# Hotel delivery robot

**Who and why**
- Hotels run short of staff for small deliveries, most of all at night.
- An indoor wheeled robot with two cargo compartments takes towels, drinks and parcels from reception to the guest's door, and rides lifts alone.

**Cargo**
- Each compartment: 10 kg, at least 25 litres, locked by itself.
- A parcel of 300 × 230 × 230 mm goes in and out without tipping.
- The guest reads the screen and takes the goods from one spot.
- Half a litre spilled in a compartment stays away from the electronics.

**Size and travel**
- At most 520 mm wide, 550 long and 1,150 high; turns round in a 700 mm aisle.
- At most 60 kg empty.
- Cruises at 1 m/s; 9 hours on a charge.
- Crosses sills of 12 mm and ramps of 1 in 12, and holds on such a ramp without power.
- Indoor use, IP20, carpet and stone.

**Safety**
- Stops before a stair edge.
- Standing, it bears a 50 N push at its top in any direction.
- With a full compartment open, it bears a guest leaning on it with 80 N.
- Powered cargo access pushes with at most 50 N.
- One stop button cuts all drives.
- One person can wheel a dead robot away without tools.

**Must fit**
- Our charging dock: two sprung contacts on its centre line, 108 and 148 mm above the floor, 6 A.

**Business**
- 2,000 a year, at a factory cost of at most US$3,000.
- We build electromechanical equipment in small series. Dedicated tools pay only for parts that guests see or touch, or that one robot uses more than once.
- Assembly is by hand, without shimming or fitting.

## Design

## What the brief asks in numbers

I work to 50 kg empty, so 70 kg laden. A ramp of 1 in 12 pulls with 70 × 9.81 × 0.083 = 57 N. The hard cases are a sill under small wheels, a push at the top of a tall narrow body, and a guest leaning on an open compartment.

## Decisions

**1. Two boxes, one above the other.** Side by side in 520 mm, each box would lose about 72 mm to walls and guides. That leaves (520 − 144) / 2 = 188 mm, too narrow for the parcel. Stacked boxes 404 mm wide repeat every 340 mm, and the whole stands about 1,030 mm high. Both boxes use the same covers, cases and drawers.

**2. Drawers that open to the rear, under the screen.** A hinged door would sweep some 400 mm of corridor and leave the lower parcel deep in a box at shin height. A drawer brings it out. With 280 mm of stroke, 263 mm of the tub's length lies clear of the box above, and it is 332 mm wide, so the parcel drops straight in. The 8 inch touch screen leans 18° from level toward the same guest.

**3. Rocking arms keep the drive wheels down.** With both drive wheels and all four castors fixed to a rigid base, a 12 mm sill under the front castors would lift the axle by 12 × 164 / 314 = 6 mm, and the grip would be gone. Separately sprung drive wheels would press with much the same force at 50 kg and at 70 kg. So each side has an arm that carries a drive wheel and a front castor, pivoted between them; the rear castors are fixed. The drive wheels get (164 / 229) × (85 / 150) = 0.41 of the weight, with the centre of mass over the axle and the castors taken at their swivels. Both arms swing on one steel beam, which keeps the wheels parallel.

**4. The arms are caught when it stands.** Free arms let the body nod. A damper on each steadies it while driving. At a stop, a spring-thrown bolt lies 2.5 mm over each arm, so the body comes to rest on the front castors. The gap lets the braked wheels still follow an uneven floor.

**5. Gearless hub motors with spring brakes.** The ramp needs 57 N × 0.0825 m / 2 = 2.4 N m a wheel; the motor is rated at 5 and the brake holds 6. At 139 rpm the 165 mm wheel would run at 1.2 m/s; the wheel driver holds it to 1 m/s. A hub motor leaves the middle of the base to the battery. Two rear knobs release the brakes by cable, so a dead robot rolls. With all the weight on the rear pair and a guest leaning on the drawer's corner, one rear castor bears 687 / 2 + 80 × (110 + 202) / 220 = 457 N against 60 kg, or 589 N, rated.

**6. A drawer drive that a hand can push back.** A lead screw would lock on a trapped hand. A planetary gear motor turns an 18-tooth pinion on a rack: 0.6 N m / 13.5 mm = 44 N. A loaded drawer that opens down the ramp adds 11 N, which would make 55 N, so the current limits the drive to 36 N. Moving 14 kg up the ramp takes 11 N plus friction. The mesh bears 0.5 mm either way, so nobody sets it. The motor sits on the box, and its lead never flexes. A sprung bolt locks the drawer without power; staff have a key.

**7. The boxes are the upper frame.** A welded frame would need straightening before drawer slides ran in it. Instead, each box is a folded case of 2 mm aluminium, and four flat-bar posts are laid against the cases on pins. Slots in the steel neck plate take up the width. Aluminium above and 6 mm steel in the chassis keep the weight low.

**8. Sensors near the floor.** A lidar on the head would miss luggage. It looks through a 31 mm slot between base and tower, free over about 240°. Two floor rangers look 21° down and meet the floor 0.68 m before the front castors. Braking with 12 N m in all gives 145 N, or 2.1 m/s² laden: 0.24 m from 1 m/s, about 0.32 m with the delay.

**9. Two barriers against spills.** The tub is the first. Its lowest holes lie 16.7 mm above the floor. With the ramp along the tub, half a litre stands about 16 mm deep at the low end. A curb round the cable opening, with drain holes outside it, is the second barrier.

**10. Cost decides the covers.** Thermoformed covers have cheap tools, but their screw bosses would be glued on by hand. Moulded ones carry their bosses. Seven of the moulds make parts used twice in each robot, and one side panel fits either side.

## Making

- Covers, tubs and racks: injection moulded ABS, PC-ABS and acetal, mostly with 3 mm walls. Draft and bosses follow the pull; the tub needs slides for its end holes.
- Chassis, deck, cases, carriers and brackets: laser cut, folded where needed. All folded parts share 2 mm sheet and one bend radius.
- Arms: sawn aluminium bar, milled, the pivot bore reamed. The damper's hole is tapped from both faces, so one arm serves either side.
- Pillars, columns, posts and small blocks: sawn bar, drilled and tapped.
- Pinions: turned and hobbed brass.
- Bought: hub motors, castors, dampers, slides, gear motors, solenoids, lidar, computer, wheel driver, and a 25.2 V, 30 Ah battery.

## Assembly and service

1. Build the arms with their motors on the beam; fit beam, catches and castors to the chassis.
2. Add battery bay, computer, the deck with its boards, and the base covers.
3. Build the tower of boxes, posts, neck plate and cradle, and set it on four columns.
4. Run the leads up both sides, then fit head and side panels. The head's leads part at plugs behind the panels.
5. Slide in carriers, drives and tubs.
6. Slide in the battery from the rear; fit strap and dock panel. Service takes it out the same way. The main boards lift out through the lower box's hatch.

## Check against the brief

The model below still lacks the arm guards and the extra rear cliff sensors named here, and they hold up its release.

- **Cargo:** met; 10 kg and about 29 litres each, separate locks, the parcel fits both drawers, and screen and drawers face one way.
- **Spill:** met at a stand on the level, where it is about 5 mm deep. Straight along the ramp, about 16 mm against 16.7 mm leaves nothing for even light braking. There, askew on the ramp or in hard braking it can reach the two front screws, so each has a sealing washer under its head; to be tested.
- **Size:** met; 472 × 499 × 1,030 mm. It sweeps about 565 mm when turning on the spot.
- **Mass:** estimated at 50 kg; to be weighed.
- **Speed:** met, 1 m/s as limited.
- **Run time:** 756 Wh × 0.9 / 72 W = 9.4 h; the power draw is to be tested. Drag and grip on carpet and stone aren't shown yet and have to be measured on both.
- **Ramp:** met for motor and brake torque. If it stops at the very foot of a ramp, the caught arms can unload the braked wheels for a moment; to be tested.
- **Sills:** to be tested forward; a 15 mm step from rest should need a friction of about 0.7. Missed in reverse: from rest it climbs only a few millimetres, so it turns on the spot and takes sills forward; the buyer has still to be asked whether that will do.
- **Lifts:** open; the radio's link to the hotel's lifts has to be worked out and tried.
- **Stair edge:** 0.32 m against 0.68 m on the level, to be tested; braking needs a friction of about 0.5. Down the ramp at 1.2 m/s the distance would grow to about 0.67 m, which leaves no margin. Hence the limit of 1 m/s: 1² × 70 / (2 × (145 − 57)) + 0.08 = 0.48 m. In reverse only cliff sensors look at the floor, so it has to creep; from 0.15 m/s it stops in about 17 mm, or 21 mm down the ramp. A castor could cross a slanting edge before the middle sensor, so each rear corner has one outside its castor. Once the castors have swung round, a sensor meets any edge at least 23 mm before them. Until then a castor can still be up to 19 mm ahead and drop first, so more sensors have to go in between the rear three before release; to be tested at several slants, and from rest.
- **Push at the top:** 490 N × 130 / 1,030 = 62 N, less a little for the nod; to be tested. While it drives, about 30 N forward lifts the rear castors.
- **Leaning guest:** about 130 N with the castors at their worst, to be tested together with the slides. Someone who hangs on the drawer tips the robot; a longer wheelbase would need a longer base, for which the brief leaves 51 mm. So a label under each drawer's rim warns against it, and so does the screen while a drawer is open; a child may still try, so the hazard stays open: how far back the rear castors must go to bear a child's weight has to be worked out before release. Drawers open one at a time, after a forward run, so that the rear castors trail toward the guest.
- **Access force:** met as a steady push on a level floor, with 36 N. A drawer that opens down the ramp pushes with 36 + 11 = 47 N, too near 50 N to be called met before the current limit's spread is known; both that force and whether the drawer still shuts uphill are to be tested. Impact is to be tested.
- **Stop button:** met; each of its two contacts opens one of two relays in series.
- **Dead robot:** two knobs, no tools; an estimated 25 N push, to be tested.
- **Dock:** heights met, with bars at 108 and 148 mm. How warm terminals and diodes get at 6 A has to be measured. The bars lie 6 mm behind the bumper strip, so the dock's contacts must reach over it; to be tested.
- **IP20:** missed; the openings beside the wheels and arms, under the base, admit a 12.5 mm probe, as tyre and arm stand 167.5 − 140 = 27.5 mm apart. A guard on each arm has to close them. Its shape round brake, leads and strut is still to be worked out, since its rear end would rise 16 mm and sink 12 mm past the chassis plate as the arm swings. The two chassis grommets keep the probe out with a bore of 9.8 mm; the deck's size would leave 17.8 mm round thin leads.
- **Cost:** not costed; parts, tools and labour at 2,000 a year must be priced against US$3,000 before release. Shared boxes, one mould for both side panels, untooled sheet and bar, and joints that need no setting serve it.

design.py (build123d, millimetres) builds the pieces and their assembly, and ends with product, the parts list, where each made piece names the folder of its shop programs. Part 1 of 4:

FILE: design.py
"""Hotel delivery robot: two like cargo boxes with powered drawers in a hoop, on a differential-drive base."""
import math
from collections import defaultdict
from functools import cache

from build123d import *


# ---- Mouldings and sheet in general
WALL = 3
DRAFT = 1
SEAM = 0.5
CORNER_R = WALL / 2  # inside corners between walls
SHUT_OFF = 5  # the lean of faces on which a mould's halves meet
BOSS_D, PILOT_D = 8.4, 3.5  # for 4.2 tapping screws
SMALL_BOSS_D, SMALL_PILOT_D = 5.8, 2.4  # for 2.9 tapping screws
RIB_T, RIB_H = 1.7, 4
SHEET = 2  # every folded piece, and its inner bend radius
PLATE = 6  # chassis and neck plate
CLEAR = {3: 3.4, 4: 4.5, 5: 5.5, 6: 6.6, 8: 8.4, 10: 10.5}  # clearance holes
CLINCH_HOLE = {3: 4.2, 4: 5.4}
END_TAP = {4: (3.3, 9, 12), 5: (4.2, 12, 15), 6: (5, 15, 19)}  # tap drill, depth of thread and of hole
ROD_CHAMFER, BORE_CHAMFER = 0.8, 0.4  # lead-ins
DOWEL_D, DOWEL_L, DOWEL_HOLE = 4, 12, 4.2  # ISO 8752 spring pins
STANDOFF_D = {3: 4.2, 4: 7.1}
SIDES = (-1, 1)

# ---- Base covers; heights from the floor
GROUND = 25
BASE_X, BASE_Y, BASE_R = 236, 241, 148  # half sizes and corner radius of the band's lower edge
BASE_LEAN_X, BASE_LEAN_Y, BASE_LEAN_R = 0.01, 0.075, 0.1  # what they lose with each millimetre of height
BASE_BOW = 22
BAND_TOP, NECKLINE = 214, 162
BAND_EDGE_DRAFT, BAND_CORE_OVER = 0.6, 10
NECKLINE_X = (120, 205)
COVER_FOOT, COVER_SHOULDER, BASE_TOP = 150, 217, 235
COVER_INSET = WALL + 0.6
COVER_ROUND_X, COVER_ROUND_Y = 18, 10
PLINTH_W, PLINTH_Y, PLINTH_TOP = 340, (-12, 140), 265
COVER_BOSSES = [(s * x, y) for s in SIDES for x, y in ((120, -150), (195, 0), (110, 170))]
LUGS = [(s * x, y) for s in SIDES for x, y in ((60, 218), (190, 168))]  # screws of each band half
LUG_W, LUG_NOSE, LUG_T, LUG_GRIP, LUG_ROOT_R, LUG_EDGE_R = 24, 10, 2.7, 3.1, 1.2, 0.7
SLEEVE_D, SLEEVE_FLANGE_D, SLEEVE_FLANGE_T = 8, 15, 1  # steel sleeves take the lug screws' force
LAP_L, LAP_T, LAP_PLAY, LAPS = 6, 1.4, 0.15, {-1: ((32, 80), (156, 204)), 1: ((88, 148),)}  # each half's tongues lie behind the other's wall
STRIP_Z, STRIP_T, STRIP_END = (30, 52), 9, (202, -178)
STRIP_NOTCH_X, STRIP_NOTCH_W, STRIP_NOTCH_DEEP = 116, 26, 4
CORNER_PAD_AT, CORNER_PAD = (-130, 225), (54, 12, 1)  # on the cover's shoulder, as seen from the side
INDICATOR_Y, INDICATOR_L, INDICATOR_W = -203, 16, 5
INDICATOR_FLANGE, INDICATOR_WALL = 3.5, 1.5
DOCK_Z, DOCK_W, DOCK_H, DOCK_DEEP, DOCK_WALL = 147, 212, 100, 24, 2.5  # the dock panel is also the battery's door
DOCK_FACE, DOCK_SEAT, DOCK_GAP, DOCK_WELL_R = 241, 230, 1.25, 1.2
DOCK_SCREWS = [(s * 91, z) for s in SIDES for z in (115, 148)]
CONTACT_Z, CONTACT_L, CONTACT_W, CONTACT_PITCH = (108, 148), 96, 12, 60
TERMINAL_T, TERMINAL_R, TERMINAL_L, NUT_M3_H = 0.75, 1.65, 15, 2.4
INLET_X, INLET_Z, SWITCH_SINK = 42, 174, 7  # charging socket, and main switch in its well
REAR_SONAR_X, DOCK_EYE = 82, (24, 10)
VENT_X, VENT_Z, VENT_L, VENT_W = 138, range(102, 148, 9), 44, 4

# ---- Chassis, all
# On each side an arm carries the drive wheel and a front castor, and rocks on the pivot beam between them; the rear castors are fixed.
# So all six wheels stay down on sills and ramps, and the drive wheels bear two fifths of the weight, laden or not. It turns on the spot, and takes sills forward.
# A sprung damper on each arm steadies the body while it drives. When it stands, a catch over each arm's nose props it on the front castors.
TRACK, WHEEL_D, TYRE_W, HUB_W = 380, 165, 45, 56
AXLE_D, AXLE_FLATS, AXLE_SLOT = 15, 12, 15.1
BRAKE_D, BRAKE_T = 84, 20
LEVER_R, LEVER_W, LEVER_T, SHEATH_D, SHEATH_STOP_Y = 62, 10, 3, 5, 28  # the brake's hand release and its pull cable
KNOB_X, KNOB_Y, KNOB_Z, KNOB_D, KNOB_PULL, KNOB_STEM, KNOB_SLEEVE_L = 138, 186, 175, 20, 12, 25, 35  # a pull and a twist frees that side's wheel
KNOB_BRACKET = (30, 26, 41)  # width, foot and leg
KNOB_BRACKET_HOLES = [(s * 8, -18) for s in SIDES]
REAR_CASTOR_X, REAR_CASTOR_Y, FRONT_CASTOR_Y = 110, 164, -150
CASTOR_D, CASTOR_W, CASTOR_TREAD, CASTOR_H, CASTOR_TRAIL, CASTOR_STEM = 75, 50, 16.5, 90, 20, 25
CHASSIS_Z = CASTOR_H
CHASSIS_TOP = CHASSIS_Z + PLATE
BEAM, BEAM_SCREW_X, BEAM_DOWEL_X = 20, (-97, -75, 75, 97), (-55, 55)
PIVOT_Z = CHASSIS_TOP + BEAM / 2
ARM_X, ARM_W, ARM_H, ARM_L, ARM_TAIL = 125, 30, 40, 65, 25  # ARM_L from the pivot back to the axle, ARM_TAIL beyond it
NOSE_L, NOSE_T = 30, 12  # the tongue that takes the castor
ARM_UNDER = (WHEEL_D - AXLE_FLATS) / 2 + 1 - PIVOT_Z  # the shaft stands 1 proud, for the cap to squeeze
ARM_TOP = ARM_UNDER + ARM_H
NOSE_Y, NOSE_Z = FRONT_CASTOR_Y + ARM_L, CASTOR_H - PIVOT_Z
ARM_SWING, ARM_STOP_Y = (-6, 8), (-ARM_L - 62, -ARM_L + 44)  # nose up and wheel up, each to its buffer: a sill of 15, or the foot of a ramp of 8 degrees
PIN_D, PIN_PLAY, PIN_GROOVE_D, PIN_GROOVE_W, BUSH_D = 15, 0.06, 12, 1.35, 17  # the beam's journals
PIN_GRIP = ARM_W / 2 + 1.2
BEAM_SHOULDER, BEAM_END = ARM_X - PIN_GRIP, ARM_X + PIN_GRIP + 4.3
CAP_L, CAP_T = 46, 8  # its screws are tightened crosswise to 4 N m and no more, which the cap and the hollow shaft bear
CAP_SCREWS = [(s * 8, y) for s in SIDES for y in (-15, 15)]
STRUT_FOOT, STRUT_HEAD = (-129, 110), (-143, 193)  # the damper's eyes, on the arm and under the deck
STRUT_PIN_D, STRUT_PIN_L, STRUT_PIN_THREAD = 6, 10, 9.5  # ISO 7379 shoulder screws
STRUT_D, STRUT_BORE, STRUT_ROD, STRUT_TRAVEL = 14, 11, 5, (10, 12)  # it can close and open so far, more than the buffers let it
COIL_D, COIL_WIRE, COIL_SEAT = 20, 1.5, 15  # each seat lies so far from its eye
STRUT_X, STRUT_L = ARM_X - (ARM_W + STRUT_PIN_L) / 2, math.dist(STRUT_FOOT, STRUT_HEAD)
BLOCK_T, BLOCK_W, BLOCK_PITCH, HANGER_H, CATCH_BLOCK_H = 12, 30, 18, 20, 46  # strut hangers and catch blocks come off one bar
HANGER_X = STRUT_X - (STRUT_PIN_L + BLOCK_T) / 2
CATCH_X, CATCH_Y, CATCH_Z = 149, -130, 124.5  # its bolt lies 2.5 over the arm, so that the braked wheel still follows an uneven floor
DECK_Z, DECK_T = 205, 3
DECK_TOP = DECK_Z + DECK_T
STOP_POST_D, STOP_POST_L = 16, 72.3
PILLAR_D = 14
PILLAR_L = DECK_Z - CHASSIS_TOP
PILLARS = [(s * x, y) for s in SIDES for x, y in ((90, -172), (165, -172), (125, 60), (165, 172))]
BATTERY, BATTERY_Y = (154, 210, 72), 70  # 42 cells of size 21700
BATTERY_FRONT, BATTERY_REAR = BATTERY_Y - BATTERY[1] / 2, BATTERY_Y + BATTERY[1] / 2
BATTERY_PORT_X, BATTERY_PORT_Z = 55, 45  # socket and fuse
BAY_PLAY, BAY_FOOT_X, BAY_FOOT_Y, BAY_EAR_X, BAY_EAR_Z = 1.5, 98, 25, 100, (103, 160)
BAY_TOP = CHASSIS_TOP + BATTERY[2] + BAY_PLAY + SHEET
BAY_SCREWS = [(s * 90, y) for s in SIDES for y in (40, 135)]
PAD, PAD_SQUEEZE = (50, 40, 10), 3
STRAP_Y = BATTERY_REAR + PAD[2] - PAD_SQUEEZE
STRAP_W, STRAP_TOE, STRAP_TOP = 60, 30, 188
STRAP_SCREWS = [(s * 18, 181) for s in SIDES]
COMPUTER_Y, COMPUTER, COMPUTER_HOLES = -152, (140, 100, 48), (150, 60)
RISER_Y = -48  # its leads rise here, which leaves 40 for their plugs
DRIVER_Y, DRIVER, DRIVER_HOLES = 90, (130, 97, 31), (140, 50)  # it lies lengthwise on the battery bay
FAN_AT, FAN_S, FAN_T, FAN_PITCH, FAN_DROP = (0, -180), 60, 25, 50, 25  # it hangs under the deck and blows on the computer's fins
CLIFF, CLIFF_PITCH, CLIFF_EAR_T = (29, 10, 12), 37, 1.5
FRONT_CLIFFS, REAR_CLIFF = [(-197, -135), (0, -219), (197, -135)], (0, 215)  # they look straight down, and guard it at a creep
CORNER_CLIFFS = [(s * 190, 150) for s in SIDES]  # outside the rear castors, which could cross a slanting edge before the middle sensor
RANGER, RANGER_AT, RANGER_DIP, RANGER_SPLAY = (20, 8, 10), (55, -125, 273.5), 21, 16  # two floor rangers in the cradle see a drop 0.68 m before the castors; it stops in 0.48 down a ramp
RANGER_SLOT = (9, 22)  # their beams leave through the cradle's floor
LIDAR_Y, LIDAR_D, LIDAR_FOOT, LIDAR_PITCH, LIDAR_PLATE_HOLES = -115, 50, 56, 44, (76, 44)
RADIO_AT, RADIO, RADIO_PITCH = (-150, -78), (70, 50, 16), 80
SONAR_UNIT_AT, SONAR_UNIT, SONAR_UNIT_PITCH = (0, 114), (60, 32, 14), 70  # its screws end midway between two fins of the wheel driver
ANTENNAS = [(x, -140) for x in (-150, -90, -60)]
GROMMETS = {"antennas": (-160, -35), "lidar": (0, RISER_Y), "front": (0, 10), "floor": (148, 50), "dock": (-142, 122), "battery": (-115, 124), "driver": (-88, 124),
            "signals": (88, 124), "rear": (115, 124)}
STRIP_LEAD, REAR_LEADS = (-35, -215), (92, 203)  # grommets in the chassis plate
GROMMET_HOLE, CHASSIS_HOLE = 20, 12  # the chassis grommets' bore keeps a 12.5 probe out

# ---- Boards, with their sockets about each board's middle
BOARD_T, BOARD_R, BOARD_EDGE, STANDOFF_L = 1.6, 3, 5, 10
MAIN_BOARD, HEAD_BOARD = (110, 90), (130, 56)
POWER_AT, MOTION_AT, HEAD_BOARD_Y = (-73, 48), (73, 48), -72
POWER_PORTS = {"battery": (-35, 36), "driver": (7, 36), "dock": (33, 37), "charger": (46, 22), "switch": (46, 8), "computer": (46, -5),
               "motion": (44, -23), "stop": (36, -39), "safety": (22, -39), "head": (10, -39)}
MOTION_PORTS = {"power": (-44, -23), "computer": (-46, -5), "button": (-46, 6), "lamp": (-46, 16), "bumper": (-46, 26), "driver": (-4, 39), "fan": (12, 39),
                "latch 0": (-38, -39), "latch 1": (-25, -39), "shut 0": (-13, -39), "shut 1": (-2, -39), "safety": (10, -39), "cliff 0": (23, -39), "cliff 1": (35, -39),
                "cliff 2": (24, 32), "cliff 3": (35, 32), "cliff 4": (-15, 39), "cliff 5": (46, 22), "sonars": (24, 39), "dock": (37, 39), "rear bumper": (45, 29), "motor 0": (44, -18), "motor 1": (44, 14)}
HEAD_PORTS = {name: (x, 24) for name, x in (("speaker -1", -51), ("lamp -1", -40), ("data", -26), ("camera", -9), ("display", 10), ("power", 28), ("lamp 1", 40), ("speaker 1", 51))}

# ---- Hoop: cradle, side panels, crown
HOOP_X, HOOP_WIDEST, HOOP_R = 230, 650, 2600  # the sides are upright below the widest line and an arc above it
CRADLE_Z, CRADLE_TOP, SHOULDER = 266, 440, 895
CRADLE_R, CRADLE_RIM = 28, 13
CRADLE_FRONT = ((95, 124), (68, 45))  # reach of the corners and bow between them, each at the foot and at the top
CRADLE_REAR = ((114, 124), (49, 49))
CRADLE_SCREWS = [(s * x, y) for s in SIDES for x, y in ((165, -50), (180, 75))]
CRADLE_HOLE, CRADLE_PAD_D = 5.2, 10  # wide for M4, since the moulding's shrinkage scatters over their 367
CABLE_WAY, CABLE_WAY_Y = (258, 98), 45  # the two main boards lift out through it
CURB_T, CURB_TOP = 2.5, 281  # a curb keeps spills out of it, and the leads off the neck plate's edge
DRAIN_D, DRAINS = 8, [(s * 188, y) for s in SIDES for y in (-92, -52, 25, 105)]  # outside the plinth
PANEL_Y, PANEL_RIM, PANEL_CORNER = (131, 117), 12, 10
PANEL_NOTCH_Z, PANEL_NOTCH_DEEP = (618, 685), 2  # the rim steps back beside the sensor block
BUTTON_Z, BUTTON_X, BUTTON_SEAT, BUTTON_FLARE, BUTTON_HOLE = 780, 213, 44, 25, 16.2  # a well with a 16 mm panel hole
SPEAKER_Z, SPEAKER_D = 570, 50
NECK_Z, COLUMN_D = 274, 20
NECK_TOP = NECK_Z + PLATE
COLUMN_L = NECK_Z - DECK_TOP
COLUMNS = [(s * 150, y) for s in SIDES for y in (8, 95)]
POST_T, POST_W, POST_Y, POST_L = 15, 25, 50, 620  # the head bridge sits on the front pair

# ---- Head; heights from the shoulder
BROW_Y, BROW_Z, BROW_LEAN, CROWN_RISE, CROWN_RIM = -148, 105, 18, 0.14, 8
BROW_UNDER, BROW_ARCH, POD_FOOT = 89, 6, 79
NAPE = ((-4, 122), (114, 0))  # the crown's rear slope
SWELL_Y, SWELL_H = (-100, -30), 8  # the crown rises to the display
CROWN_FLARE, CROWN_EDGE = 0.028, 2.5  # its shoulders widen toward the rear; radius of brow and nape
PULL_TILT = 20  # the crown leaves its mould leaning forward
SCREEN_AT, SCREEN_TILT = (0, -14, 129), 18
GLASS = [(102, -15, 12), (122, 10, 8), (101, 110, 12)]
GLASS_T, POD_RIM = 2, 2.5
LIT, LCD = (175, 100), (184, 112, 4)
BEZEL_EYE, BEZEL_EYE_Y = (11, 6), -7  # light sensor
CHIN_Y, CHIN_DEEP, CHIN_WALL = -145, 24, 2
CHIN = [(61, 66, 18), (88, 87, 1), (81, 92, 1)]
WINDOW, WINDOW_T = [(60, 70, 16), (78, 90.5, 0.6)], 2
LENS_Z, LENS_D = 82, 13
DEPTH_AT, DEPTH_TILT, DEPTH_CAMERA = (31, -1, -7), 30, (26, 10, 7)  # behind the window; it sees the floor from 0.5 m before the bumper
CHIN_SCREW_X, CAMERA_SCREW_X, CHIN_SCREW_Z = 52, 10, 77
BRIDGE_TOP, BRIDGE_Y, BRIDGE_SCREW_Y, BRIDGE_PLAY = 89, (-105, -25), (-95, -35), 0.3
TAB_X, TAB_W, TAB_L, TAB_HOLE = 150, 20, 22, 13
LAMP_X, LAMP_Y = 105, -98

# ---- Cargo box; heights from its underside
BOX_Z = (282, 622)
BOX_X, BOX_H, LID_Z, LID_TOP = 202, 324, 325, 332
FRONT_Y, FRONT_DEEP, FRONT_H = -128, 31, 323
FRONT_R, FRONT_TOP_R, FRONT_CREST = 45, 70, 365  # the pillow would close at the crest, but the lid cuts it short
FRONT_ROUND = (30, 15, 105)  # sides, bottom, top
CREASE_Z, CREASE_W, CREASE_DEEP = 31, 2, 0.5  # a line along the pillow's foot
FRONT_SEAT, FRONT_TAB_W, FRONT_SCREW_LOW, FRONT_SCREW_HIGH = -138, 28, (110, 22), (179, 240)
LID = [(195, -152, 30), (202, 202, 10)]
LID_WAIST, LID_SCREW_Y, LID_RIB_Y = (-110, 66), (-95, 85), (-139, 149)
LID_RAIL_X, LID_RAIL_Y, LID_RAIL_W, LID_RAIL_SCREW_X = 182, 166, 30, 60  # a channel across the case bears the lid's rear end
REAR_Y, REAR_R, REAR_EDGE = (108, 201), 14, 7  # the rear shell is the drawer's face
REAR_OPEN_X, REAR_OPEN_Y = 187, (192, 188)  # its bottom and top are open so far; the lower lip stays behind the case's floor
REAR_SCREWS = [(x, z) for x in (-110, 0, 110) for z in (100, 230)]
LABEL, LABEL_Z = (120, 20, 0.2), 298  # under the drawer's rim; who hangs on the drawer tips the robot
CLAW_X, CLAW_W, CLAW_L, CLAW_H, CLAW_PLAY = 158, 24, 14, 9, 0.4  # two claws of the rear shell reach under the carrier
CASE_X, CASE_Z, CASE_Y = 190, (5, 318), (-124, 193.5)  # outside of the folded case
CASE_IN = CASE_X - SHEET
FLANGE_X, FLANGE_SCREW_X = 169, 177
JAMB = [(214, 10), (214, 130), (204, 200), (204, 220)]  # outer edge of the front flanges
JAMB_CHAMFER = 0.4  # a finger reaches that edge
REAR_JAMB_X, REAR_JAMB_Z = 176, (120, 220)
POST_SCREW_Z, POST_DOWEL_Z, PANEL_SCREW_Z, BRIDGE_SCREW_Z = (35, 250), 130, 200, 290
GASKET_X, GASKET_Z, GASKET, GASKET_R = 181, 160, (8, 30, 6.4), 1.5
SONAR_X, SONAR_Z, SONAR_BLOCK = 208.5, 13, (17, 30, 17)
SONAR_D, SONAR_DROP = 11, 4
SONAR_SCREW, SONAR_WALL = 8, 1.8
HATCH, HATCH_HOLES = (264, 128), (200, 112)
SADDLE, SADDLE_WALL, SADDLE_Z = (27, 29.5, 10), 1.5, (50, 200)
SADDLE_Y = {"head": 23.5, "drawers": -14}
HEAD_PLUG, HEAD_PLUG_Z = (25, 36, 16), 868  # above the floor; the head's leads part here, behind the side panels
MOTOR_LEAD = (-12, 28)  # grommet in the left wall

# ---- Drawer; it opens to the rear, where the display is read
STROKE = 280
SLIDE_Y, SLIDE_Z, SLIDE_L, SLIDE_DEEP = 189, 69, 300, 13.1  # the middle of the slides' side room, 12.7 to 13.5
SLIDE_H, SLIDE_BALL = (35, 28, 21), 3.2  # cabinet, middle and drawer rail
CASE_RAIL_HOLES, DRAWER_RAIL_HOLES = (37, 165, 261), (35, 150, 265)
CARRIER_X = CASE_IN - SLIDE_DEEP
CARRIER_Z, CARRIER_Y = (44, 112), (-114, 192)
BIN_X, BIN_Y, BIN_Z, BIN_R = 169, (-145, 188), (CARRIER_Z[0] + SHEET, 311), 20
BIN_SCREWS, BIN_LUG_W, BIN_LUG_TOP = [(s * 80, 68) for s in SIDES], 40, 78
SEAL_T = 0.7  # washers under the heads of these screws, as squeezed; a spill can reach them
MODULE, TEETH, BACKLASH, MESH_PLAY = 1.5, 18, 0.16, 0.5  # the mesh bears 0.5 up or down, and needs no setting
MOTOR_X, PINION_X, PINION_Y, PINION_Z, PINION_W = 136, 145, 166, 25, 7
PINION_HUB_D, PINION_HUB_L, SET_SCREW_Z = 15, 5, -2.4
PITCH_Z = PINION_Z + MODULE * TEETH / 2 + MESH_PLAY
RACK_X = PINION_X + PINION_W / 2
RACK_Y, RACK_W, RACK_FLANGE, RACK_STUD_Y = (-123, 177), 10, 11, (-104, -14, 76, 166)
RACK_T = CARRIER_Z[0] - PITCH_Z - 1.25 * MODULE
GATE_HOLE, GATES = 10, [(0, sum(BIN_Y) / 2), (RACK_X, sum(RACK_Y) / 2)]  # the carrier is open at the gates of bin and rack, so that both lie flat
MOTOR_D, MOTOR_BOSS, GEARBOX_L, MOTOR_L = 28, 14, 33, 81  # planetary gear motor
MOTOR_HOLES = [(0, s * 11) for s in SIDES]
MOTOR_SHAFT, MOTOR_FLAT = 6, 5.5
BRACKET_X, BRACKET_Y, GUARD_X, GUARD_TOP = -15, (130, 184), 166, 32
BRACKET_SCREWS = [(x, 140) for x in (10, 118)]
LATCH_Y, LATCH_Z, LATCH_PITCH, SOLENOID = 85, 100, 26, (36, 22, 29)
BOLT_D, BOLT_FLAT, BOLT_L, BOLT_THROW, BOLT_BEVEL = 10, 4.5, 19, 5, 30  # the flat bears and keys it; the closing drawer pushes it back by its bevel
LOCK_D, LOCK_Z, LOCK_REACH = 12, -20, 36  # without power only the staff's key, in the slit beside the box, draws the bolt
SHUT_SWITCH = (CARRIER_Y[0] + 3, LATCH_Z)  # it sees the carrier's wall only over the last 3 mm
BUFFER_D, BUFFER_H, BUFFER_Z, STOP_W = 15, 8, 22, 66
STOP_Y = BRACKET_Y[1] - BUFFER_H - STROKE

UP, DOWN, FORE, AFT = (0, 0, 1), (0, 0, -1), (0, -1, 0), (0, 1, 0)
ON, UNDER = (Align.CENTER, Align.CENTER, Align.MIN), (Align.CENTER, Align.CENTER, Align.MAX)


# ======== Sketches and features that many pieces use

def tan(degrees):
    return math.tan(math.radians(degrees))


def sin(degrees):
    return math.sin(math.radians(degrees))


def cos(degrees):
    return math.cos(math.radians(degrees))


def level(z):
    return Plane.XY.offset(z)


def across(y):
    """The plane (x, z) at y; it faces forward."""
    return Plane.XZ.offset(-y)


def beside(x):
    """The plane (y, z) at x; it faces +x."""
    return Plane.YZ.offset(x)


def mirrored(half):
    return [*half, *[(-c[0], *c[1:]) for c in reversed(half)]]


def outline(plane, corners):
    """A polygon of corners (u, v) or (u, v, radius)."""
    with BuildSketch(plane) as sketch:
        Polygon(*[c[:2] for c in corners], align=None)
        for u, v, *radius in corners:
            if radius and radius[0] > 0:
                fillet(sketch.vertices().sort_by_distance((u, v, 0))[0], radius[0])
    return sketch.sketch


def grown(corners, by, least_r=0.3):
    """A convex, anticlockwise polygon of corners (u, v, radius), with every side moved outward."""
    points, out = [Vector(c[0], c[1]) for c in corners], []
    for k, p in enumerate(points):
        a, b = (p - points[k - 1]).normalized(), (points[(k + 1) % len(points)] - p).normalized()
        q = p + Vector(a.Y + b.Y, -a.X - b.X) * (by / (1 + a.dot(b)))
        out.append((q.X, q.Y, max(corners[k][2] + by, least_r)))
    return out


def folded(plane, path):
    """The section of a folded sheet about its middle line."""
    points, left, right = [Vector(*p) for p in path], [], []
    ways = [(q - p).normalized() for p, q in zip(points, points[1:])]
    for p, a, b in zip(points, [ways[0], *ways], [*ways, ways[-1]]):
        off, turn = Vector(-a.Y - b.Y, a.X + b.X) * (SHEET / 2 / (1 + a.dot(b))), a.cross(b).Z
        radii = (0, 0) if abs(turn) < 1e-6 else (SHEET, 2 * SHEET) if turn > 0 else (2 * SHEET, SHEET)
        left.append(((p + off).X, (p + off).Y, radii[0]))
        right.append(((p - off).X, (p - off).Y, radii[1]))
    return outline(plane, right + left[::-1])


def circles(plane, spots, d):
    with BuildSketch(plane) as sketch:
        with Locations(*spots):
            Circle(d / 2)
    return sketch.sketch


def oblongs(plane, spots, w, h, r=0):
    with BuildSketch(plane) as sketch:
        with Locations(*spots):
            RectangleRounded(w, h, r) if r else Rectangle(w, h)
    return sketch.sketch


def drill(plane, spots, d, reach=500):
    extrude(circles(plane, spots, d), reach, both=True, mode=Mode.SUBTRACT)


def slots(plane, spots, d, travel):
    """Upright slots through a sheet, about their middles."""
    with BuildSketch(plane) as sketch:
        with Locations(*spots):
            SlotCenterToCenter(travel, d, rotation=90)
    extrude(sketch.sketch, SHEET, both=True, mode=Mode.SUBTRACT)


def grid(centre, dx, dy):
    return [(centre[0] + s * dx / 2, centre[1] + t * dy / 2) for s in SIDES for t in SIDES]


def facing(point, way, x_dir=None):
    return Plane(origin=point, x_dir=x_dir, z_dir=way).location


def boss(mouth, way, length, d=BOSS_D, pilot=PILOT_D, floor=0.8):
    """A screw boss from its mouth along way to the wall; the pilot is cored a little into the wall."""
    with Locations(facing(mouth, way)):
        Cone(d / 2, d / 2 + (length + 1) * tan(0.6), length + 1, align=ON)
        Cone(pilot / 2, pilot / 2 - (length + floor) * tan(0.55), length + floor, align=ON, mode=Mode.SUBTRACT)


def ribs(plane, spots, w, h, high=RIB_H):
    """Ribs that stand on a wall; a negative height hangs them from it."""
    extrude(oblongs(plane, spots, w, h), high, taper=DRAFT)


# ======== Base covers

def base_plan(z, inset=0.0, side_inset=None, at=None):
    """The band's outline at height z: bowed ends, big corners, and sides that draw toward both ends."""
    side_inset, rise = inset if side_inset is None else side_inset, z - GROUND
    a, b = BASE_X - rise * BASE_LEAN_X - side_inset, BASE_Y - rise * BASE_LEAN_Y - inset
    x, y = a - (b - BASE_BOW) * tan(DRAFT), b - BASE_BOW
    with BuildSketch(level(z if at is None else at)) as plan:
        with BuildLine():
            for s in SIDES:
                ThreePointArc((s * x, s * y), (0, s * b), (-s * x, s * y))
                Polyline((-s * x, s * y), (-s * a, 0), (-s * x, -s * y))
        make_face()
        fillet([v for v in plan.vertices() if abs(v.Y) > 1], BASE_R - rise * BASE_LEAN_R - inset)
    return plan.sketch


def base_body(z0, z1, inset):
    with BuildPart() as body:
        loft([base_plan(z0, inset), base_plan(z1, inset)], ruled=True)
    return body.part


def band_skin(end):
    """Half the band as a solid: end is -1 for the front, which has the neckline, and 1 for the rear."""
    def edges(y):
        fall = abs(y) * tan(BAND_EDGE_DRAFT)
        low, top, dip, wide = GROUND + fall, BAND_TOP - fall, NECKLINE - fall, BASE_X + 10
        with BuildSketch(across(y)) as view:
            with BuildLine():
                Polyline((-NECKLINE_X[1], top), (-wide, top), (-wide, low), (wide, low), (wide, top), (NECKLINE_X[1], top))
                if end < 0:
                    Line((-NECKLINE_X[0], dip), (NECKLINE_X[0], dip))
                    for s in SIDES:
                        knee = s * sum(NECKLINE_X) / 2
                        Bezier((s * NECKLINE_X[0], dip), (knee + s * fall, dip), (knee + s * fall, top), (s * NECKLINE_X[1], top))
                else:
                    Line((-NECKLINE_X[1], top), (NECKLINE_X[1], top))
            make_face()
        return view.sketch

    with BuildPart() as skin:
        add(base_body(GROUND - 5, BAND_TOP + 5, 0))
        loft([edges(end * SEAM / 2), edges(end * (BASE_Y + 10))], ruled=True, mode=Mode.INTERSECT)
    return skin.part


LUG_Z, LUG_ENDS = CHASSIS_Z - LUG_GRIP + LUG_T / 2 + 0.05, (-LUG_NOSE, 40)


def band_lugs(end):
    """Lugs that slide under the chassis plate."""
    with BuildPart() as lugs:
        for x, y in LUGS:
            loft([oblongs(across(end * (y + at)), [(x, LUG_Z)], LUG_W + 2 * at * tan(DRAFT), LUG_T + 2 * at * tan(0.55), LUG_EDGE_R) for at in LUG_ENDS])
        add(base_body(GROUND, BAND_TOP, WALL / 2), mode=Mode.INTERSECT)
    return lugs.part


def lug_ribs(end):
    with BuildPart() as gussets:
        for x, y in LUGS:
            for s in SIDES:
                loft([oblongs(across(end * (y + at)), [(x + s * (LUG_W / 2 - 2), LUG_Z - high / 2)], RIB_T + 2 * at * tan(0.55), high) for at, high in zip(LUG_ENDS, (2, 18))])
        add(base_body(GROUND, BAND_TOP, WALL / 2), mode=Mode.INTERSECT)
    return gussets.part


def band_laps(end, play=0.0):
    """The tongues of one half, or with play their seats in the other."""
    def view(s, low, high, reach):
        x, slim = lambda z: BASE_X - (z - GROUND) * BASE_LEAN_X - WALL, reach * tan(1.2)
        inner, outer = 0.05 + slim / 2 - 5 * play, LAP_T + play - slim
        z0, z1 = low + slim - 3 * play, high - slim + 3 * play
        return outline(across(end * (SEAM / 2 - reach)), [(s * (x(z) + t), z) for t, z in ((inner, z0), (outer, z0), (outer, z1), (inner, z1))])

    with BuildPart() as laps:
        for s in SIDES:
            for low, high in LAPS[end]:
                loft([view(s, low, high, reach) for reach in (0, LAP_L + 3 * play)])
    return laps.part


def band_openings(end):
    with BuildPart() as openings:
        mouth = across(end * (BASE_Y + 4))
        extrude(circles(mouth, [(-end * STRIP_LEAD[0], sum(STRIP_Z) / 2)], 7), end * 20, taper=DRAFT)  # the contact strip's lead
        if end > 0:
            extrude(oblongs(mouth, [(0, DOCK_Z)], DOCK_W + 2 * DOCK_GAP, DOCK_H + 2 * DOCK_GAP, 8 + DOCK_GAP), 35, taper=DRAFT)
            extrude(oblongs(mouth, [(s * VENT_X, z) for s in SIDES for z in VENT_Z], VENT_L, VENT_W + 0.6, 2), 50, taper=DRAFT)
            extrude(circles(mouth, [(s * KNOB_X, KNOB_Z) for s in SIDES], KNOB_D + 4), 50, taper=DRAFT)
    return openings.part


def band_hollow():
    return base_body(GROUND - BAND_CORE_OVER, BAND_TOP + BAND_CORE_OVER, WALL)


def band_half(end):
    with BuildPart() as band:
        add(band_skin(end))
        add(band_hollow(), mode=Mode.SUBTRACT)
        add(band_lugs(end))
        fillet(band.edges(Select.NEW).filter_by_position(Axis.Z, LUG_Z - LUG_T, LUG_Z + LUG_T), LUG_ROOT_R)
        add(lug_ribs(end))
        add(band_laps(end))
        add(band_laps(-end, LAP_PLAY), mode=Mode.SUBTRACT)
        add(band_openings(end), mode=Mode.SUBTRACT)
    return band.part


def drilled_band(end):
    with BuildPart() as band:
        add(band_half(end))
        drill(level(CHASSIS_Z), [(x, end * y) for x, y in LUGS], SLEEVE_D, 2 * LUG_GRIP)
    return band.part


def make_front_band():
    return drilled_band(-1)


def make_rear_band():
    return drilled_band(1)


def cover_body(inset, foot):
    """The base cover as a solid, with its plinth."""
    with BuildPart() as body:
        add(base_body(foot, COVER_SHOULDER, COVER_INSET + inset))
        loft([base_plan(COVER_SHOULDER, COVER_INSET + inset + (COVER_ROUND_Y - inset) * (1 - cos(a)), COVER_INSET + inset + (COVER_ROUND_X - inset) * (1 - cos(a)),
                        COVER_SHOULDER + (BASE_TOP - COVER_SHOULDER - inset) * sin(b) / sin(85)) for a, b in ((0, 0), (23, 17), (38, 34), (53, 51), (69, 68), (85, 85))])
        plinth = oblongs(level(BASE_TOP - 5), [(0, sum(PLINTH_Y) / 2)], PLINTH_W - 2 * inset, PLINTH_Y[1] - PLINTH_Y[0] - 2 * inset, 20 - inset)
        extrude(plinth, PLINTH_TOP - BASE_TOP + 5 - inset, taper=1.5)
        deck, rim = body.faces().filter_by(Plane.XY).sort_by(Axis.Z)[-2:]
        fillet(deck.inner_wires()[0].edges(), CORNER_R + inset)
        if inset == WALL:
            fillet(rim.edges(), CORNER_R)
    return body.part


def cover_notch():
    """Room in the skirt, behind the band, for the dock panel, the release knobs, and the driver of the struts' upper screws."""
    foot, top = COVER_FOOT - 10, STRUT_HEAD[1] + 8
    with BuildPart() as notch:
        extrude(outline(across(BASE_Y + 5), mirrored([(KNOB_X + KNOB_D / 2 + 8, foot, 0), (KNOB_X + KNOB_D / 2 + 4, DOCK_Z + DOCK_H / 2 + 4, 6)])), 65)
        extrude(outline(beside(0), [(STRUT_HEAD[0] + y, z, r) for y, z, r in mirrored([(8 + (top - foot) * tan(SHUT_OFF), foot, 0), (8, top, 6)])]), BASE_X, both=True)
    return notch.part


def make_base_cover():
    with BuildPart() as cover:
        add(cover_body(0, COVER_FOOT))
        add(cover_body(WALL, COVER_FOOT - 1), mode=Mode.SUBTRACT)
        add(cover_notch(), mode=Mode.SUBTRACT)
        ribs(level(BASE_TOP - WALL), [(0, -26), (0, -178), (0, 154)], 270, RIB_T, -RIB_H)
        for x, y in COVER_BOSSES:
            boss((x, y, DECK_TOP), UP, BASE_TOP - WALL - DECK_TOP)
        extrude(oblongs(level(PLINTH_TOP), [(0, sum(PLINTH_Y) / 2)], PLINTH_W - 16, PLINTH_Y[1] - PLINTH_Y[0] - 16, 12), -WALL, mode=Mode.SUBTRACT)
        drill(level(BASE_TOP), [(0, LIDAR_Y)], LIDAR_D + 2, WALL)
        with BuildSketch(level(BASE_TOP)):
            with Locations((0, INDICATOR_Y)):
                SlotOverall(INDICATOR_L + 0.3, INDICATOR_W + 0.3, rotation=90)
        extrude(amount=-WALL, mode=Mode.SUBTRACT)
    return cover.part


def indicator_hollow():
    with BuildPart() as hollow:
        extrude(oblongs(level(-INDICATOR_WALL), [(0, 0)], INDICATOR_W - 2 * INDICATOR_WALL, INDICATOR_L - 2 * INDICATOR_WALL, 0.9), WALL, taper=2)
    return hollow.part


def make_indicator():
    with BuildPart() as lens:
        with BuildSketch():
            SlotOverall(INDICATOR_L, INDICATOR_W, rotation=90)
        extrude(amount=WALL, taper=DRAFT)
        extrude(oblongs(level(0), [(0, 0)], INDICATOR_W + 2 * INDICATOR_FLANGE, INDICATOR_L + 3, 2), -INDICATOR_WALL, taper=DRAFT)
        add(indicator_hollow(), mode=Mode.SUBTRACT)
    return lens.part


def make_bumper_strip():
    low, high = STRIP_Z
    with BuildPart() as strip:
        loft([base_plan(z, -t) for z, t in ((low, STRIP_T - 3), (low + 4, STRIP_T), (high - 6, STRIP_T), (high, STRIP_T - 4))], ruled=True)
        add(base_body(low - 1, high + 1, 0), mode=Mode.SUBTRACT)
        extrude(oblongs(across(STRIP_END[1]), [(0, 0)], 2 * STRIP_END[0], 3 * high), BASE_Y, mode=Mode.INTERSECT)
        notch = mirrored([(STRIP_NOTCH_W / 2 - STRIP_NOTCH_DEEP, high - STRIP_NOTCH_DEEP), (STRIP_NOTCH_W / 2 + 1, high + 1)])
        for s in SIDES:
            extrude(outline(across(STRIP_END[1]), [(s * STRIP_NOTCH_X + x, z) for x, z in notch]), BASE_Y, mode=Mode.SUBTRACT)
    return strip.part


def make_corner_pad(s):
    length, width, thick = CORNER_PAD
    with BuildPart() as pad:
        with BuildSketch(beside(0)):
            with Locations(CORNER_PAD_AT):
                SlotOverall(length, width)
        extrude(amount=s * BASE_X)
        add(cover_body(-thick, COVER_FOOT), mode=Mode.INTERSECT)
        add(cover_body(0, COVER_FOOT), mode=Mode.SUBTRACT)
    return pad.part


def dock_body(inset):
    """Its face lies on z = 0, and y is up."""
    with BuildPart() as body:
        extrude(oblongs(level(-DOCK_DEEP), [(0, 0)], DOCK_W - 2 * inset, DOCK_H - 2 * inset, 8 - inset), DOCK_DEEP - inset, taper=DRAFT)
        fillet(body.edges().group_by(Axis.Z)[-1], 3.5 - inset)
    return body.part


def dock_wells(wall):
    """The hollows that sink the screws and the main switch, grown by a wall."""
    with BuildPart() as wells:
        for spots, d, deep in ((DOCK_SCREWS, 10, DOCK_FACE - DOCK_SEAT - DOCK_WALL), ([(INLET_X, INLET_Z)], 26, SWITCH_SINK)):
            extrude(circles(level(-deep - wall), [(x, z - DOCK_Z) for x, z in spots], d + 2 * wall), deep + wall / 2, taper=-2)
            fillet(wells.edges(Select.LAST).group_by(Axis.Z)[0], DOCK_WELL_R + wall)
    return wells.part


def make_dock_panel():
    row = INLET_Z - DOCK_Z
    with BuildPart() as panel:
        add(dock_body(0))
        add(dock_body(DOCK_WALL), mode=Mode.SUBTRACT)
        add(dock_wells(DOCK_WALL))
        back = panel.faces().filter_by(Plane.XY).sort_by(Axis.Z)[-2]
        fillet([e for foot in back.inner_wires() for e in foot.edges()], DOCK_WELL_R)
        add(dock_wells(0), mode=Mode.SUBTRACT)
        drill(level(0), [(x, z - DOCK_Z) for x, z in DOCK_SCREWS], CLEAR[4])
        drill(level(0), [(s * CONTACT_PITCH / 2, z - DOCK_Z) for s in SIDES for z in CONTACT_Z], CLEAR[3])
        drill(level(0), [(INLET_X, row)], 20.2)  # round rocker switch, hole 20
        drill(level(0), [(-INLET_X, row)], 12.2)  # barrel socket, M12
        drill(level(0), [(s * REAR_SONAR_X, row) for s in SIDES], SONAR_D + 0.2)
        extrude(oblongs(level(0), [(0, row)], DOCK_EYE[0] + 0.4, DOCK_EYE[1] + 0.4, 2.2), -DOCK_WALL, mode=Mode.SUBTRACT)
    return panel.part


def make_dock_contact():
    with BuildPart() as bar:
        with BuildSketch():
            SlotOverall(CONTACT_L, CONTACT_W)
        extrude(amount=SHEET)
        drill(level(0), [(s * CONTACT_PITCH / 2, 0) for s in SIDES], 3)
    return bar.part


# ======== Hoop

def hoop_x(z):
    """Half the hoop's width at a height above the floor."""
    return HOOP_X - HOOP_R + math.sqrt(HOOP_R ** 2 - max(z - HOOP_WIDEST, 0) ** 2)


def cradle_body(inset, over=0.0, front=CRADLE_FRONT):
    """From the cradle's underside."""
    high = CRADLE_TOP - CRADLE_Z

    def plan(z):
        wide, ends = HOOP_X + 10, []
        with BuildSketch(level(z)) as lens:
            with BuildLine():
                for s, sizes in zip(SIDES, (front, CRADLE_REAR)):
                    y, bow = [foot + (top - foot) * z / high for foot, top in sizes]
                    radius, crest = (HOOP_X ** 2 + bow ** 2) / (2 * bow), y + bow - inset
                    ends.append(s * (crest - radius + math.sqrt(radius ** 2 - wide ** 2)))
                    ThreePointArc((wide, ends[-1]), (0, s * crest), (-wide, ends[-1]))
                for s in SIDES:
                    Line(*[(s * wide, end) for end in ends])
            make_face()
        return lens.sketch

    with BuildPart() as body:
        view = [(HOOP_X - high * tan(DRAFT) - inset, inset, CRADLE_R - inset), (HOOP_X - inset, high - SEAM + over, 0)]
        extrude(outline(across(0), mirrored(view)), 200, both=True)
        loft([plan(-5), plan(high + 10)], ruled=True, mode=Mode.INTERSECT)
        if inset == WALL:
            fillet([e for f in body.faces() if abs(f.normal_at().Y) > 0.9 for e in f.edges() if e.center().Z < high - WALL], CORNER_R)
    return body.part


def cradle_window():
    with BuildPart() as window:
        view = [(HOOP_X - CRADLE_RIM - 1.5, CRADLE_RIM, 14), (HOOP_X - PANEL_RIM, CRADLE_TOP - CRADLE_Z + 1, 0)]
        extrude(outline(across(0), mirrored(view)), 250, both=True)
    return window.part


def cable_way(z, wall=0.0):
    return oblongs(level(z), [(0, CABLE_WAY_Y)], CABLE_WAY[0] + 2 * wall, CABLE_WAY[1] + 2 * wall, 6 + wall)


def ranger_plan(s, z):
    """A level plane under a floor ranger's lens; the beam runs toward its -y."""
    return Plane((s * RANGER_AT[0], RANGER_AT[1], z), (cos(RANGER_SPLAY), s * sin(RANGER_SPLAY), 0), UP)


def ranger_seat(s):
    return ranger_plan(s, RANGER_AT[2]).location * Rot(90 + RANGER_DIP, 0, 0)


def ranger_rests(s):
    """Two ribs on the cradle's floor, each with a vee that aims the ranger."""
    wide, high, deep = RANGER
    with BuildPart() as rests:
        ribs(ranger_plan(s, WALL), [(t * (wide / 2 - 2), deep / 2 - 2) for t in SIDES], RIB_T, deep + 4, high - 3)
        with Locations(Pos(0, 0, -CRADLE_Z) * ranger_seat(s) * Pos(0, -high / 2)):
            Box(wide, 2 * high, 2 * deep, align=(Align.CENTER, Align.MIN, Align.MAX), mode=Mode.SUBTRACT)
    return rests.part


def make_cradle():
    with BuildPart() as cradle:
        add(cradle_body(0))
        add(cradle_body(WALL, 1), mode=Mode.SUBTRACT)
        add(cradle_window(), mode=Mode.SUBTRACT)
        ribs(level(WALL), [(0, -108), (0, -75), (0, -30), (0, 124)], 340, RIB_T)
        extrude(circles(level(WALL), CRADLE_SCREWS, CRADLE_PAD_D), NECK_Z - CRADLE_Z - WALL, taper=DRAFT)
        drill(level(0), CRADLE_SCREWS, CRADLE_HOLE, 12)
        drill(level(0), DRAINS, DRAIN_D, WALL)
        for s in SIDES:
            add(ranger_rests(s))
            extrude(oblongs(ranger_plan(s, 0), [(0, -RANGER_SLOT[1] / 2 - WALL)], *RANGER_SLOT, 3), WALL, mode=Mode.SUBTRACT)
        extrude(circles(level(WALL), COLUMNS, COLUMN_D + 5.5), NECK_Z - CRADLE_Z - WALL, taper=DRAFT)
        extrude(circles(level(0), COLUMNS, COLUMN_D + 1.5), NECK_Z - CRADLE_Z + 1, taper=-DRAFT, mode=Mode.SUBTRACT)
        extrude(cable_way(WALL, CURB_T), CURB_TOP - CRADLE_Z - WALL, taper=DRAFT)
        extrude(cable_way(0), CURB_TOP - CRADLE_Z + 1, taper=-DRAFT, mode=Mode.SUBTRACT)
        fillet(cradle.faces().filter_by(Plane.XY).filter_by_position(Axis.Z, CURB_TOP - CRADLE_Z - 0.1, CURB_TOP - CRADLE_Z + 0.1).edges(), 0.9)
    return cradle.part

def panel_slab(outer, inner):
    """What lies between two insets of the hoop's side; the origin is on its widest line."""
    top, foot = SHOULDER + 60 - HOOP_WIDEST, CRADLE_TOP - 60 - HOOP_WIDEST
    fall = hoop_x(SHOULDER + 60) - HOOP_X
    with BuildPart() as slab:
        with BuildSketch(across(0)):
            with BuildLine():
                Polyline((-outer, 0), (-outer, foot), (-inner, foot), (-inner, 0))
                for inset in (outer, inner):
                    TangentArc((-inset, 0), (fall - inset, top), tangent=(0, 1))
                Line((fall - outer, top), (fall - inner, top))
            make_face()
        extrude(amount=200, both=True)
    return slab.part


def panel_body(inset, deep):
    view = mirrored([(PANEL_Y[0], CRADLE_TOP - HOOP_WIDEST, PANEL_CORNER), (PANEL_Y[1], SHOULDER - SEAM - HOOP_WIDEST, PANEL_CORNER)])
    with BuildPart() as body:
        extrude(outline(beside(-28), grown(view, -inset)), 30, taper=1.5)
        add(panel_slab(inset, deep), mode=Mode.INTERSECT)
        show = [f for f in body.faces() if f.normal_at().X > 0.9]
        fillet([e for f in show for e in f.edges() if abs(e.center().Z) > 0.01], 4 - inset)
    return body.part


def panel_notch():
    """One moulding serves either side, so the rear rim has it too"""
    low, high = [z - HOOP_WIDEST for z in PANEL_NOTCH_Z]
    floor, mouth = PANEL_NOTCH_DEEP - PANEL_RIM, -PANEL_RIM - 1
    with BuildPart() as notch:
        extrude(outline(across(0), [(mouth, low - 1), (floor, low), (floor, high), (mouth, high + 1)]), PANEL_Y[0], both=True)
    return notch.part


def button_well(wall):
    """The hollow that sinks a button into the panel, grown by a wall."""
    floor = circles(beside(BUTTON_X - HOOP_X - wall), [(0, BUTTON_Z - HOOP_WIDEST)], BUTTON_SEAT + 2 * wall * tan(45 - BUTTON_FLARE / 2))
    with BuildPart() as well:
        extrude(floor, HOOP_X - BUTTON_X + wall, taper=-BUTTON_FLARE)
        fillet(well.edges().group_by(Axis.X)[0], CORNER_R + wall)
    return well.part


def make_side_panel():
    seat, button, speaker = BUTTON_X - HOOP_X, [(0, BUTTON_Z - HOOP_WIDEST)], SPEAKER_Z - HOOP_WIDEST
    with BuildPart() as hollow:
        add(panel_body(WALL, PANEL_RIM + 1))
        add(button_well(WALL), mode=Mode.SUBTRACT)
        fillet(ShapeList(foot for f in hollow.faces() for foot in f.inner_wires()).sort_by(Axis.X)[-1].edges(), CORNER_R)
    with BuildPart() as panel:
        add(button_well(WALL))
        split(bisect_by=beside(-2 * WALL), keep=Keep.BOTTOM)
        add(panel_body(0, PANEL_RIM))
        add(hollow.part, mode=Mode.SUBTRACT)
        add(button_well(0), mode=Mode.SUBTRACT)
        add(panel_notch(), mode=Mode.SUBTRACT)
        drill(beside(seat), button, BUTTON_HOLE, WALL)
        extrude(circles(beside(-WALL), [(0, speaker)], SPEAKER_D + 4), -2.5, taper=DRAFT)  # the speaker's seat
        extrude(circles(beside(-WALL), [(0, speaker)], SPEAKER_D + 0.4), -2.5, taper=-DRAFT, mode=Mode.SUBTRACT)
        drill(beside(0), [(0, speaker)] + [(6.5 * ring * cos(60 * k / ring), speaker + 6.5 * ring * sin(60 * k / ring)) for ring in (1, 2, 3) for k in range(6 * ring)], 3, WALL)
        for z in (z0 + PANEL_SCREW_Z for z0 in BOX_Z):
            for s in SIDES:
                boss((CASE_X + POST_T - HOOP_X, s * POST_Y, z - HOOP_WIDEST), (1, 0, 0), hoop_x(z) - WALL - CASE_X - POST_T)
    return panel.part


PULL = Vector(0, -sin(PULL_TILT), cos(PULL_TILT))
SCREEN = Plane(SCREEN_AT, (1, 0, 0), (0, sin(SCREEN_TILT), cos(SCREEN_TILT))).offset(-GLASS_T)  # the glass lies on this
TAB_SEATS = [Vector(s * TAB_X, y + way * 2, BRIDGE_TOP - SHEET / 2) + Vector(0, cos(PULL_TILT), sin(PULL_TILT)) * (way * TAB_HOLE) + PULL * (SHEET / 2)
             for s in SIDES for y, way in zip(BRIDGE_Y, SIDES)]


def crown_height(y):
    return BROW_Z + (y - BROW_Y) * CROWN_RISE


def crown_section(y, inset):
    top, t = crown_height(y), min(max((y - SWELL_Y[0]) / (SWELL_Y[1] - SWELL_Y[0]), 0), 1.3)
    swell, flare = SWELL_H * t ** 2.5, (y - BROW_Y) * CROWN_FLARE
    edge = hoop_x(SHOULDER + top - 20) + flare
    # across, fall below the top, share of the swell, slope
    rows = [(45, 0.3, 1, 0), (85, 1.1, 0.95, 0), (115, 2, 0.5, 0), (145, 3.1, 0.06, 0), (170, 4.3, 0, 3), (edge - 19, 6, 0, 10), (edge - 7, 10, 0, 35), (edge, 20, 0, 83)]
    half = [(x - inset * sin(slope), top - fall + swell * share - inset * cos(slope)) for x, fall, share, slope in rows]
    foot = hoop_x(SHOULDER - 20) - inset - flare / 6
    with BuildSketch(across(y)) as section:
        with BuildLine():
            points = [Vector(*p) for p in [(-x, z) for x, z in half[::-1]] + [(0, top + swell - inset)] + half]
            steps = [-215, -202, -190, -170, -145, -115, -85, -45, 0, 45, 85, 115, 145, 170, 190, 202, 215]
            add(Edge.make_spline(points, [Vector(cos(83), sin(83)), Vector(cos(83), -sin(83))], parameters=steps, scale=False))
            for s in SIDES:
                ThreePointArc((s * half[-1][0], half[-1][1]), (s * (hoop_x(SHOULDER + 30) - inset + flare / 4), 30), (s * foot, -20))
            Line((-foot, -20), (foot, -20))
        make_face()
    return section.sketch


def along_pull(corners, above, below, draft=2):
    """A drafted prism along the crown's pull, through an outline on the display's seat."""
    with BuildPart() as prism:
        loft([outline(Plane(SCREEN.origin + PULL * s, SCREEN.x_dir, SCREEN.z_dir), grown(corners, -s * tan(draft))) for s in (above, -below)], ruled=True)
    return prism.part


def display_pod(inset):
    with BuildPart() as pod:
        add(along_pull(grown(mirrored(GLASS), POD_RIM - inset), 10, 70))
        if inset == WALL:
            split(bisect_by=SCREEN.offset(-inset), keep=Keep.BOTTOM)
            fillet(pod.faces().sort_by(Axis(SCREEN.origin, SCREEN.z_dir))[-1].edges(), CORNER_R)
    return pod.part


@cache
def crown_body(inset, foot):
    (y0, z0), (y1, z1) = NAPE
    nape = lambda z: y1 + (y0 - y1) * (z - z1) / (z0 - z1) - inset * math.hypot(y1 - y0, z1 - z0) / (z0 - z1)
    brow = lambda z: BROW_Y + (BROW_Z - z) * tan(BROW_LEAN) + inset / cos(BROW_LEAN)
    with BuildPart() as body:
        loft([crown_section(y, inset) for y in range(-170, 150, 22)])
        extrude(outline(beside(0), [(brow(foot), foot), (nape(foot), foot), (nape(160), 160), (brow(160), 160)]), 250, both=True, mode=Mode.INTERSECT)
        if inset in (0, WALL):
            fillet([e for f in body.faces().filter_by(GeomType.PLANE) if f.center().Z > 1 for e in f.edges() if e.center().Z > 1], CORNER_R if inset else CROWN_EDGE)
        add(display_pod(inset))
        extrude(oblongs(SCREEN.offset(-inset), [(0, 50)], 500, 200), 40, mode=Mode.SUBTRACT)
    return body.part


@cache
def crown_windows():
    """The hoop's opening through the brow and through the nape, and the notch for the camera housing."""
    def view(y, top, arch):
        x = lambda z: hoop_x(SHOULDER + z) - CROWN_RIM
        with BuildSketch(across(y)) as sketch:
            with BuildLine():
                if arch:
                    ThreePointArc((-x(top - arch), top - arch), (0, top), (x(top - arch), top - arch))
                else:
                    Line((-x(top), top), (x(top), top))
                for s in SIDES:
                    ThreePointArc((s * x(top - arch), top - arch), (s * x(30), 30), (s * x(-10), -10))
                Line((-x(-10), -10), (x(-10), -10))
            make_face()
            fillet(sketch.vertices().group_by(Axis.Y)[-1], 14)
        return sketch.sketch

    with BuildPart() as windows:
        extrude(view(-70, BROW_UNDER, BROW_ARCH), 200)
        extrude(view(-70, POD_FOOT, 0), -320)
        extrude(outline(across(-70), grown(mirrored(CHIN), 0.3)), 200)
    return windows.part


def screen_window():
    w, l, _ = LCD
    return along_pull(mirrored([(w / 2 + 0.5, (LIT[1] - l) / 2 - 3.5, 1), (w / 2 + 0.5, (LIT[1] + l) / 2 + 0.5, 1)]), 0, 4.2)


def make_crown():
    with BuildPart() as crown:
        add(crown_body(0, 0))
        add(crown_body(WALL, -1), mode=Mode.SUBTRACT)
        add(crown_windows(), mode=Mode.SUBTRACT)
        add(screen_window(), mode=Mode.SUBTRACT)
        for seat in TAB_SEATS:
            boss(seat, PULL, (crown_height(seat.Y) - 3.2 - WALL - seat.Z) / (PULL.Z - CROWN_RISE * PULL.Y) + 0.7, floor=-0.5)
    return crown.part


def make_display_glass():
    with BuildPart() as glass:
        extrude(outline(level(0), mirrored(GLASS)), GLASS_T)
        chamfer(glass.edges().group_by(Axis.Z)[-1], 0.6)
        extrude(oblongs(level(0), [(0, LIT[1] / 2)], *LIT), GLASS_T, mode=Mode.SUBTRACT)
        extrude(oblongs(level(GLASS_T), [(0, BEZEL_EYE_Y)], *BEZEL_EYE, 2.9), -0.6, mode=Mode.SUBTRACT)
    return glass.part


def make_display_panel():
    with BuildPart() as panel:
        with Locations((0, LIT[1] / 2)):
            Box(*LCD, align=UNDER)
            Box(*LIT, GLASS_T, align=ON)
        with Locations((0, 30, -LCD[2])):
            Box(24, 8, 5, align=UNDER)  # socket
    return panel.part


def chin_body(inset, start=0):
    """Its face lies on z = 0, and the lens on the z axis."""
    view = [(x, z - LENS_Z, r) for x, z, r in mirrored(CHIN)]
    with BuildPart() as body:
        loft([outline(level(-z), grown(view, -inset - (CHIN_DEEP - z) * tan(DRAFT), 0.6 * inset)) for z in (CHIN_DEEP, start)], ruled=True)
        if inset == CHIN_WALL:
            fillet(body.edges().group_by(Axis.Z)[-1], CHIN_WALL / 2)
    return body.part


def window_view(play):
    return outline(level(0), grown([(x, z - LENS_Z, r) for x, z, r in mirrored(WINDOW)], play))


DEPTH_SEAT = Pos(DEPTH_AT) * Rot(DEPTH_TILT, 0, 0)


def make_camera_housing():
    back, (wide, high, _) = WINDOW_T + CHIN_WALL, DEPTH_CAMERA
    seat = [(DEPTH_SEAT * Pos(0, y, z)).position for y, z in ((high / 2 + 2, 0), (-high / 2, 0), (-high / 2 - 1, -1.5), (-high / 2 - 2, -1.5))]
    wedge = [*[(p.Y, p.Z) for p in seat], (seat[-1].Y - 1, seat[0].Z)]
    with BuildPart() as chin:
        add(chin_body(0))
        add(chin_body(CHIN_WALL, back), mode=Mode.SUBTRACT)
        extrude(window_view(0), -WINDOW_T, mode=Mode.SUBTRACT)
        drill(level(0), [(0, 0)], LENS_D + 0.6, back)
        extrude(oblongs(level(0), [(DEPTH_AT[0], -3.5)], wide - 8, 14, 2), -back, mode=Mode.SUBTRACT)
        for s in SIDES:  # two wedges, each with a ledge, aim the depth camera
            extrude(outline(beside(DEPTH_AT[0] + s * (wide / 2 - 2)), wedge), CHIN_WALL / 2, both=True)
        for s in SIDES:
            boss((s * CHIN_SCREW_X, CHIN_SCREW_Z - LENS_Z, -CHIN_DEEP), UP, CHIN_DEEP - back, SMALL_BOSS_D, SMALL_PILOT_D, 0.4)
    return chin.part


def make_camera_window():
    with BuildPart() as pane:
        extrude(window_view(-0.2), -WINDOW_T)
        drill(level(0), [(0, 0)], LENS_D + 0.4)
    return pane.part


# ======== Covers of a cargo box

def front_body(inset, over=0):
    side, bottom, top = FRONT_ROUND

    def section(a):
        f = 1 - cos(a + 3 * (1 - a / 84)) - (1 - cos(3)) * (1 - a / 84)
        x, shrink = BOX_X - inset - (side - inset) * f, inset + (bottom - inset) * f
        view = [(x, shrink, FRONT_R - shrink), (x, FRONT_CREST - inset - (top - inset) * f, FRONT_TOP_R - inset - (side - inset) * f)]
        return outline(across(FRONT_Y + over - (FRONT_DEEP - inset + over) * sin(a) / sin(84)), mirrored(view))

    with BuildPart() as body:
        loft([section(a) for a in range(0, 85, 12)])
        split(bisect_by=Plane((0, FRONT_Y, FRONT_H - inset), z_dir=(0, sin(DRAFT), -cos(DRAFT))))
        if inset == WALL:
            fillet([e for e in body.faces().filter_by(GeomType.PLANE).sort_by(Axis.Z)[-1].edges() if e.center().Y < FRONT_Y - 1], CORNER_R)
    return body.part


FRONT_SCREWS = mirrored([FRONT_SCREW_LOW, FRONT_SCREW_HIGH])


def make_front_shell():
    face, inside = FRONT_Y - FRONT_DEEP, FRONT_Y - FRONT_DEEP + WALL
    crease = [(face + CREASE_DEEP, CREASE_Z), *[(face - CREASE_DEEP, CREASE_Z - s * CREASE_W) for s in SIDES]]
    with BuildPart() as front:
        add(front_body(0))
        add(front_body(WALL), mode=Mode.SUBTRACT)
        extrude(outline(beside(0), crease), BOX_X, both=True, mode=Mode.SUBTRACT)
        ribs(across(inside), [(x, 150) for x in (-80, 0, 80)], RIB_T, 220, -RIB_H)
        for x, z in FRONT_SCREWS:
            boss((x, FRONT_SEAT, z), FORE, FRONT_SEAT - inside - 0.6)
    return front.part


def lid_body(inset):
    with BuildPart() as body:
        extrude(outline(level(0), grown(mirrored(LID), -inset)), LID_TOP - LID_Z - inset, taper=4)
        fillet(body.edges().group_by(Axis.Z)[-1], 5 - inset)
    return body.part


def lid_waist():
    """Posts, head bridge and cables pass here, behind the side panels."""
    with BuildPart() as waist:
        extrude(oblongs(level(LID_TOP - LID_Z + 1), [(s * (CASE_X + 19), sum(LID_WAIST) / 2) for s in SIDES], 40, LID_WAIST[1] - LID_WAIST[0], 2), -9, taper=-SHUT_OFF)
    return waist.part


LID_SCREWS = [(s * FLANGE_SCREW_X, y) for s in SIDES for y in LID_SCREW_Y]
LID_RAIL_ENDS, LID_RAIL_SCREWS = [[(s * x, LID_RAIL_Y) for s in SIDES] for x in (FLANGE_SCREW_X, LID_RAIL_SCREW_X)]


def make_box_lid():
    under = LID_TOP - LID_Z - WALL
    with BuildPart() as lid:
        add(lid_body(0))
        add(lid_body(WALL), mode=Mode.SUBTRACT)
        add(lid_waist(), mode=Mode.SUBTRACT)
        ribs(level(under), [(x, sum(LID_RIB_Y) / 2) for x in (-120, -40, 40, 120)], RIB_T, LID_RIB_Y[1] - LID_RIB_Y[0], 0.5 - under)
        for spots, seat in ((LID_SCREWS, CASE_Z[1]), (LID_RAIL_ENDS + LID_RAIL_SCREWS, CASE_Z[1] + SHEET)):
            for x, y in spots:
                boss((x, y, seat - LID_Z), UP, LID_TOP - WALL - seat)
    return lid.part
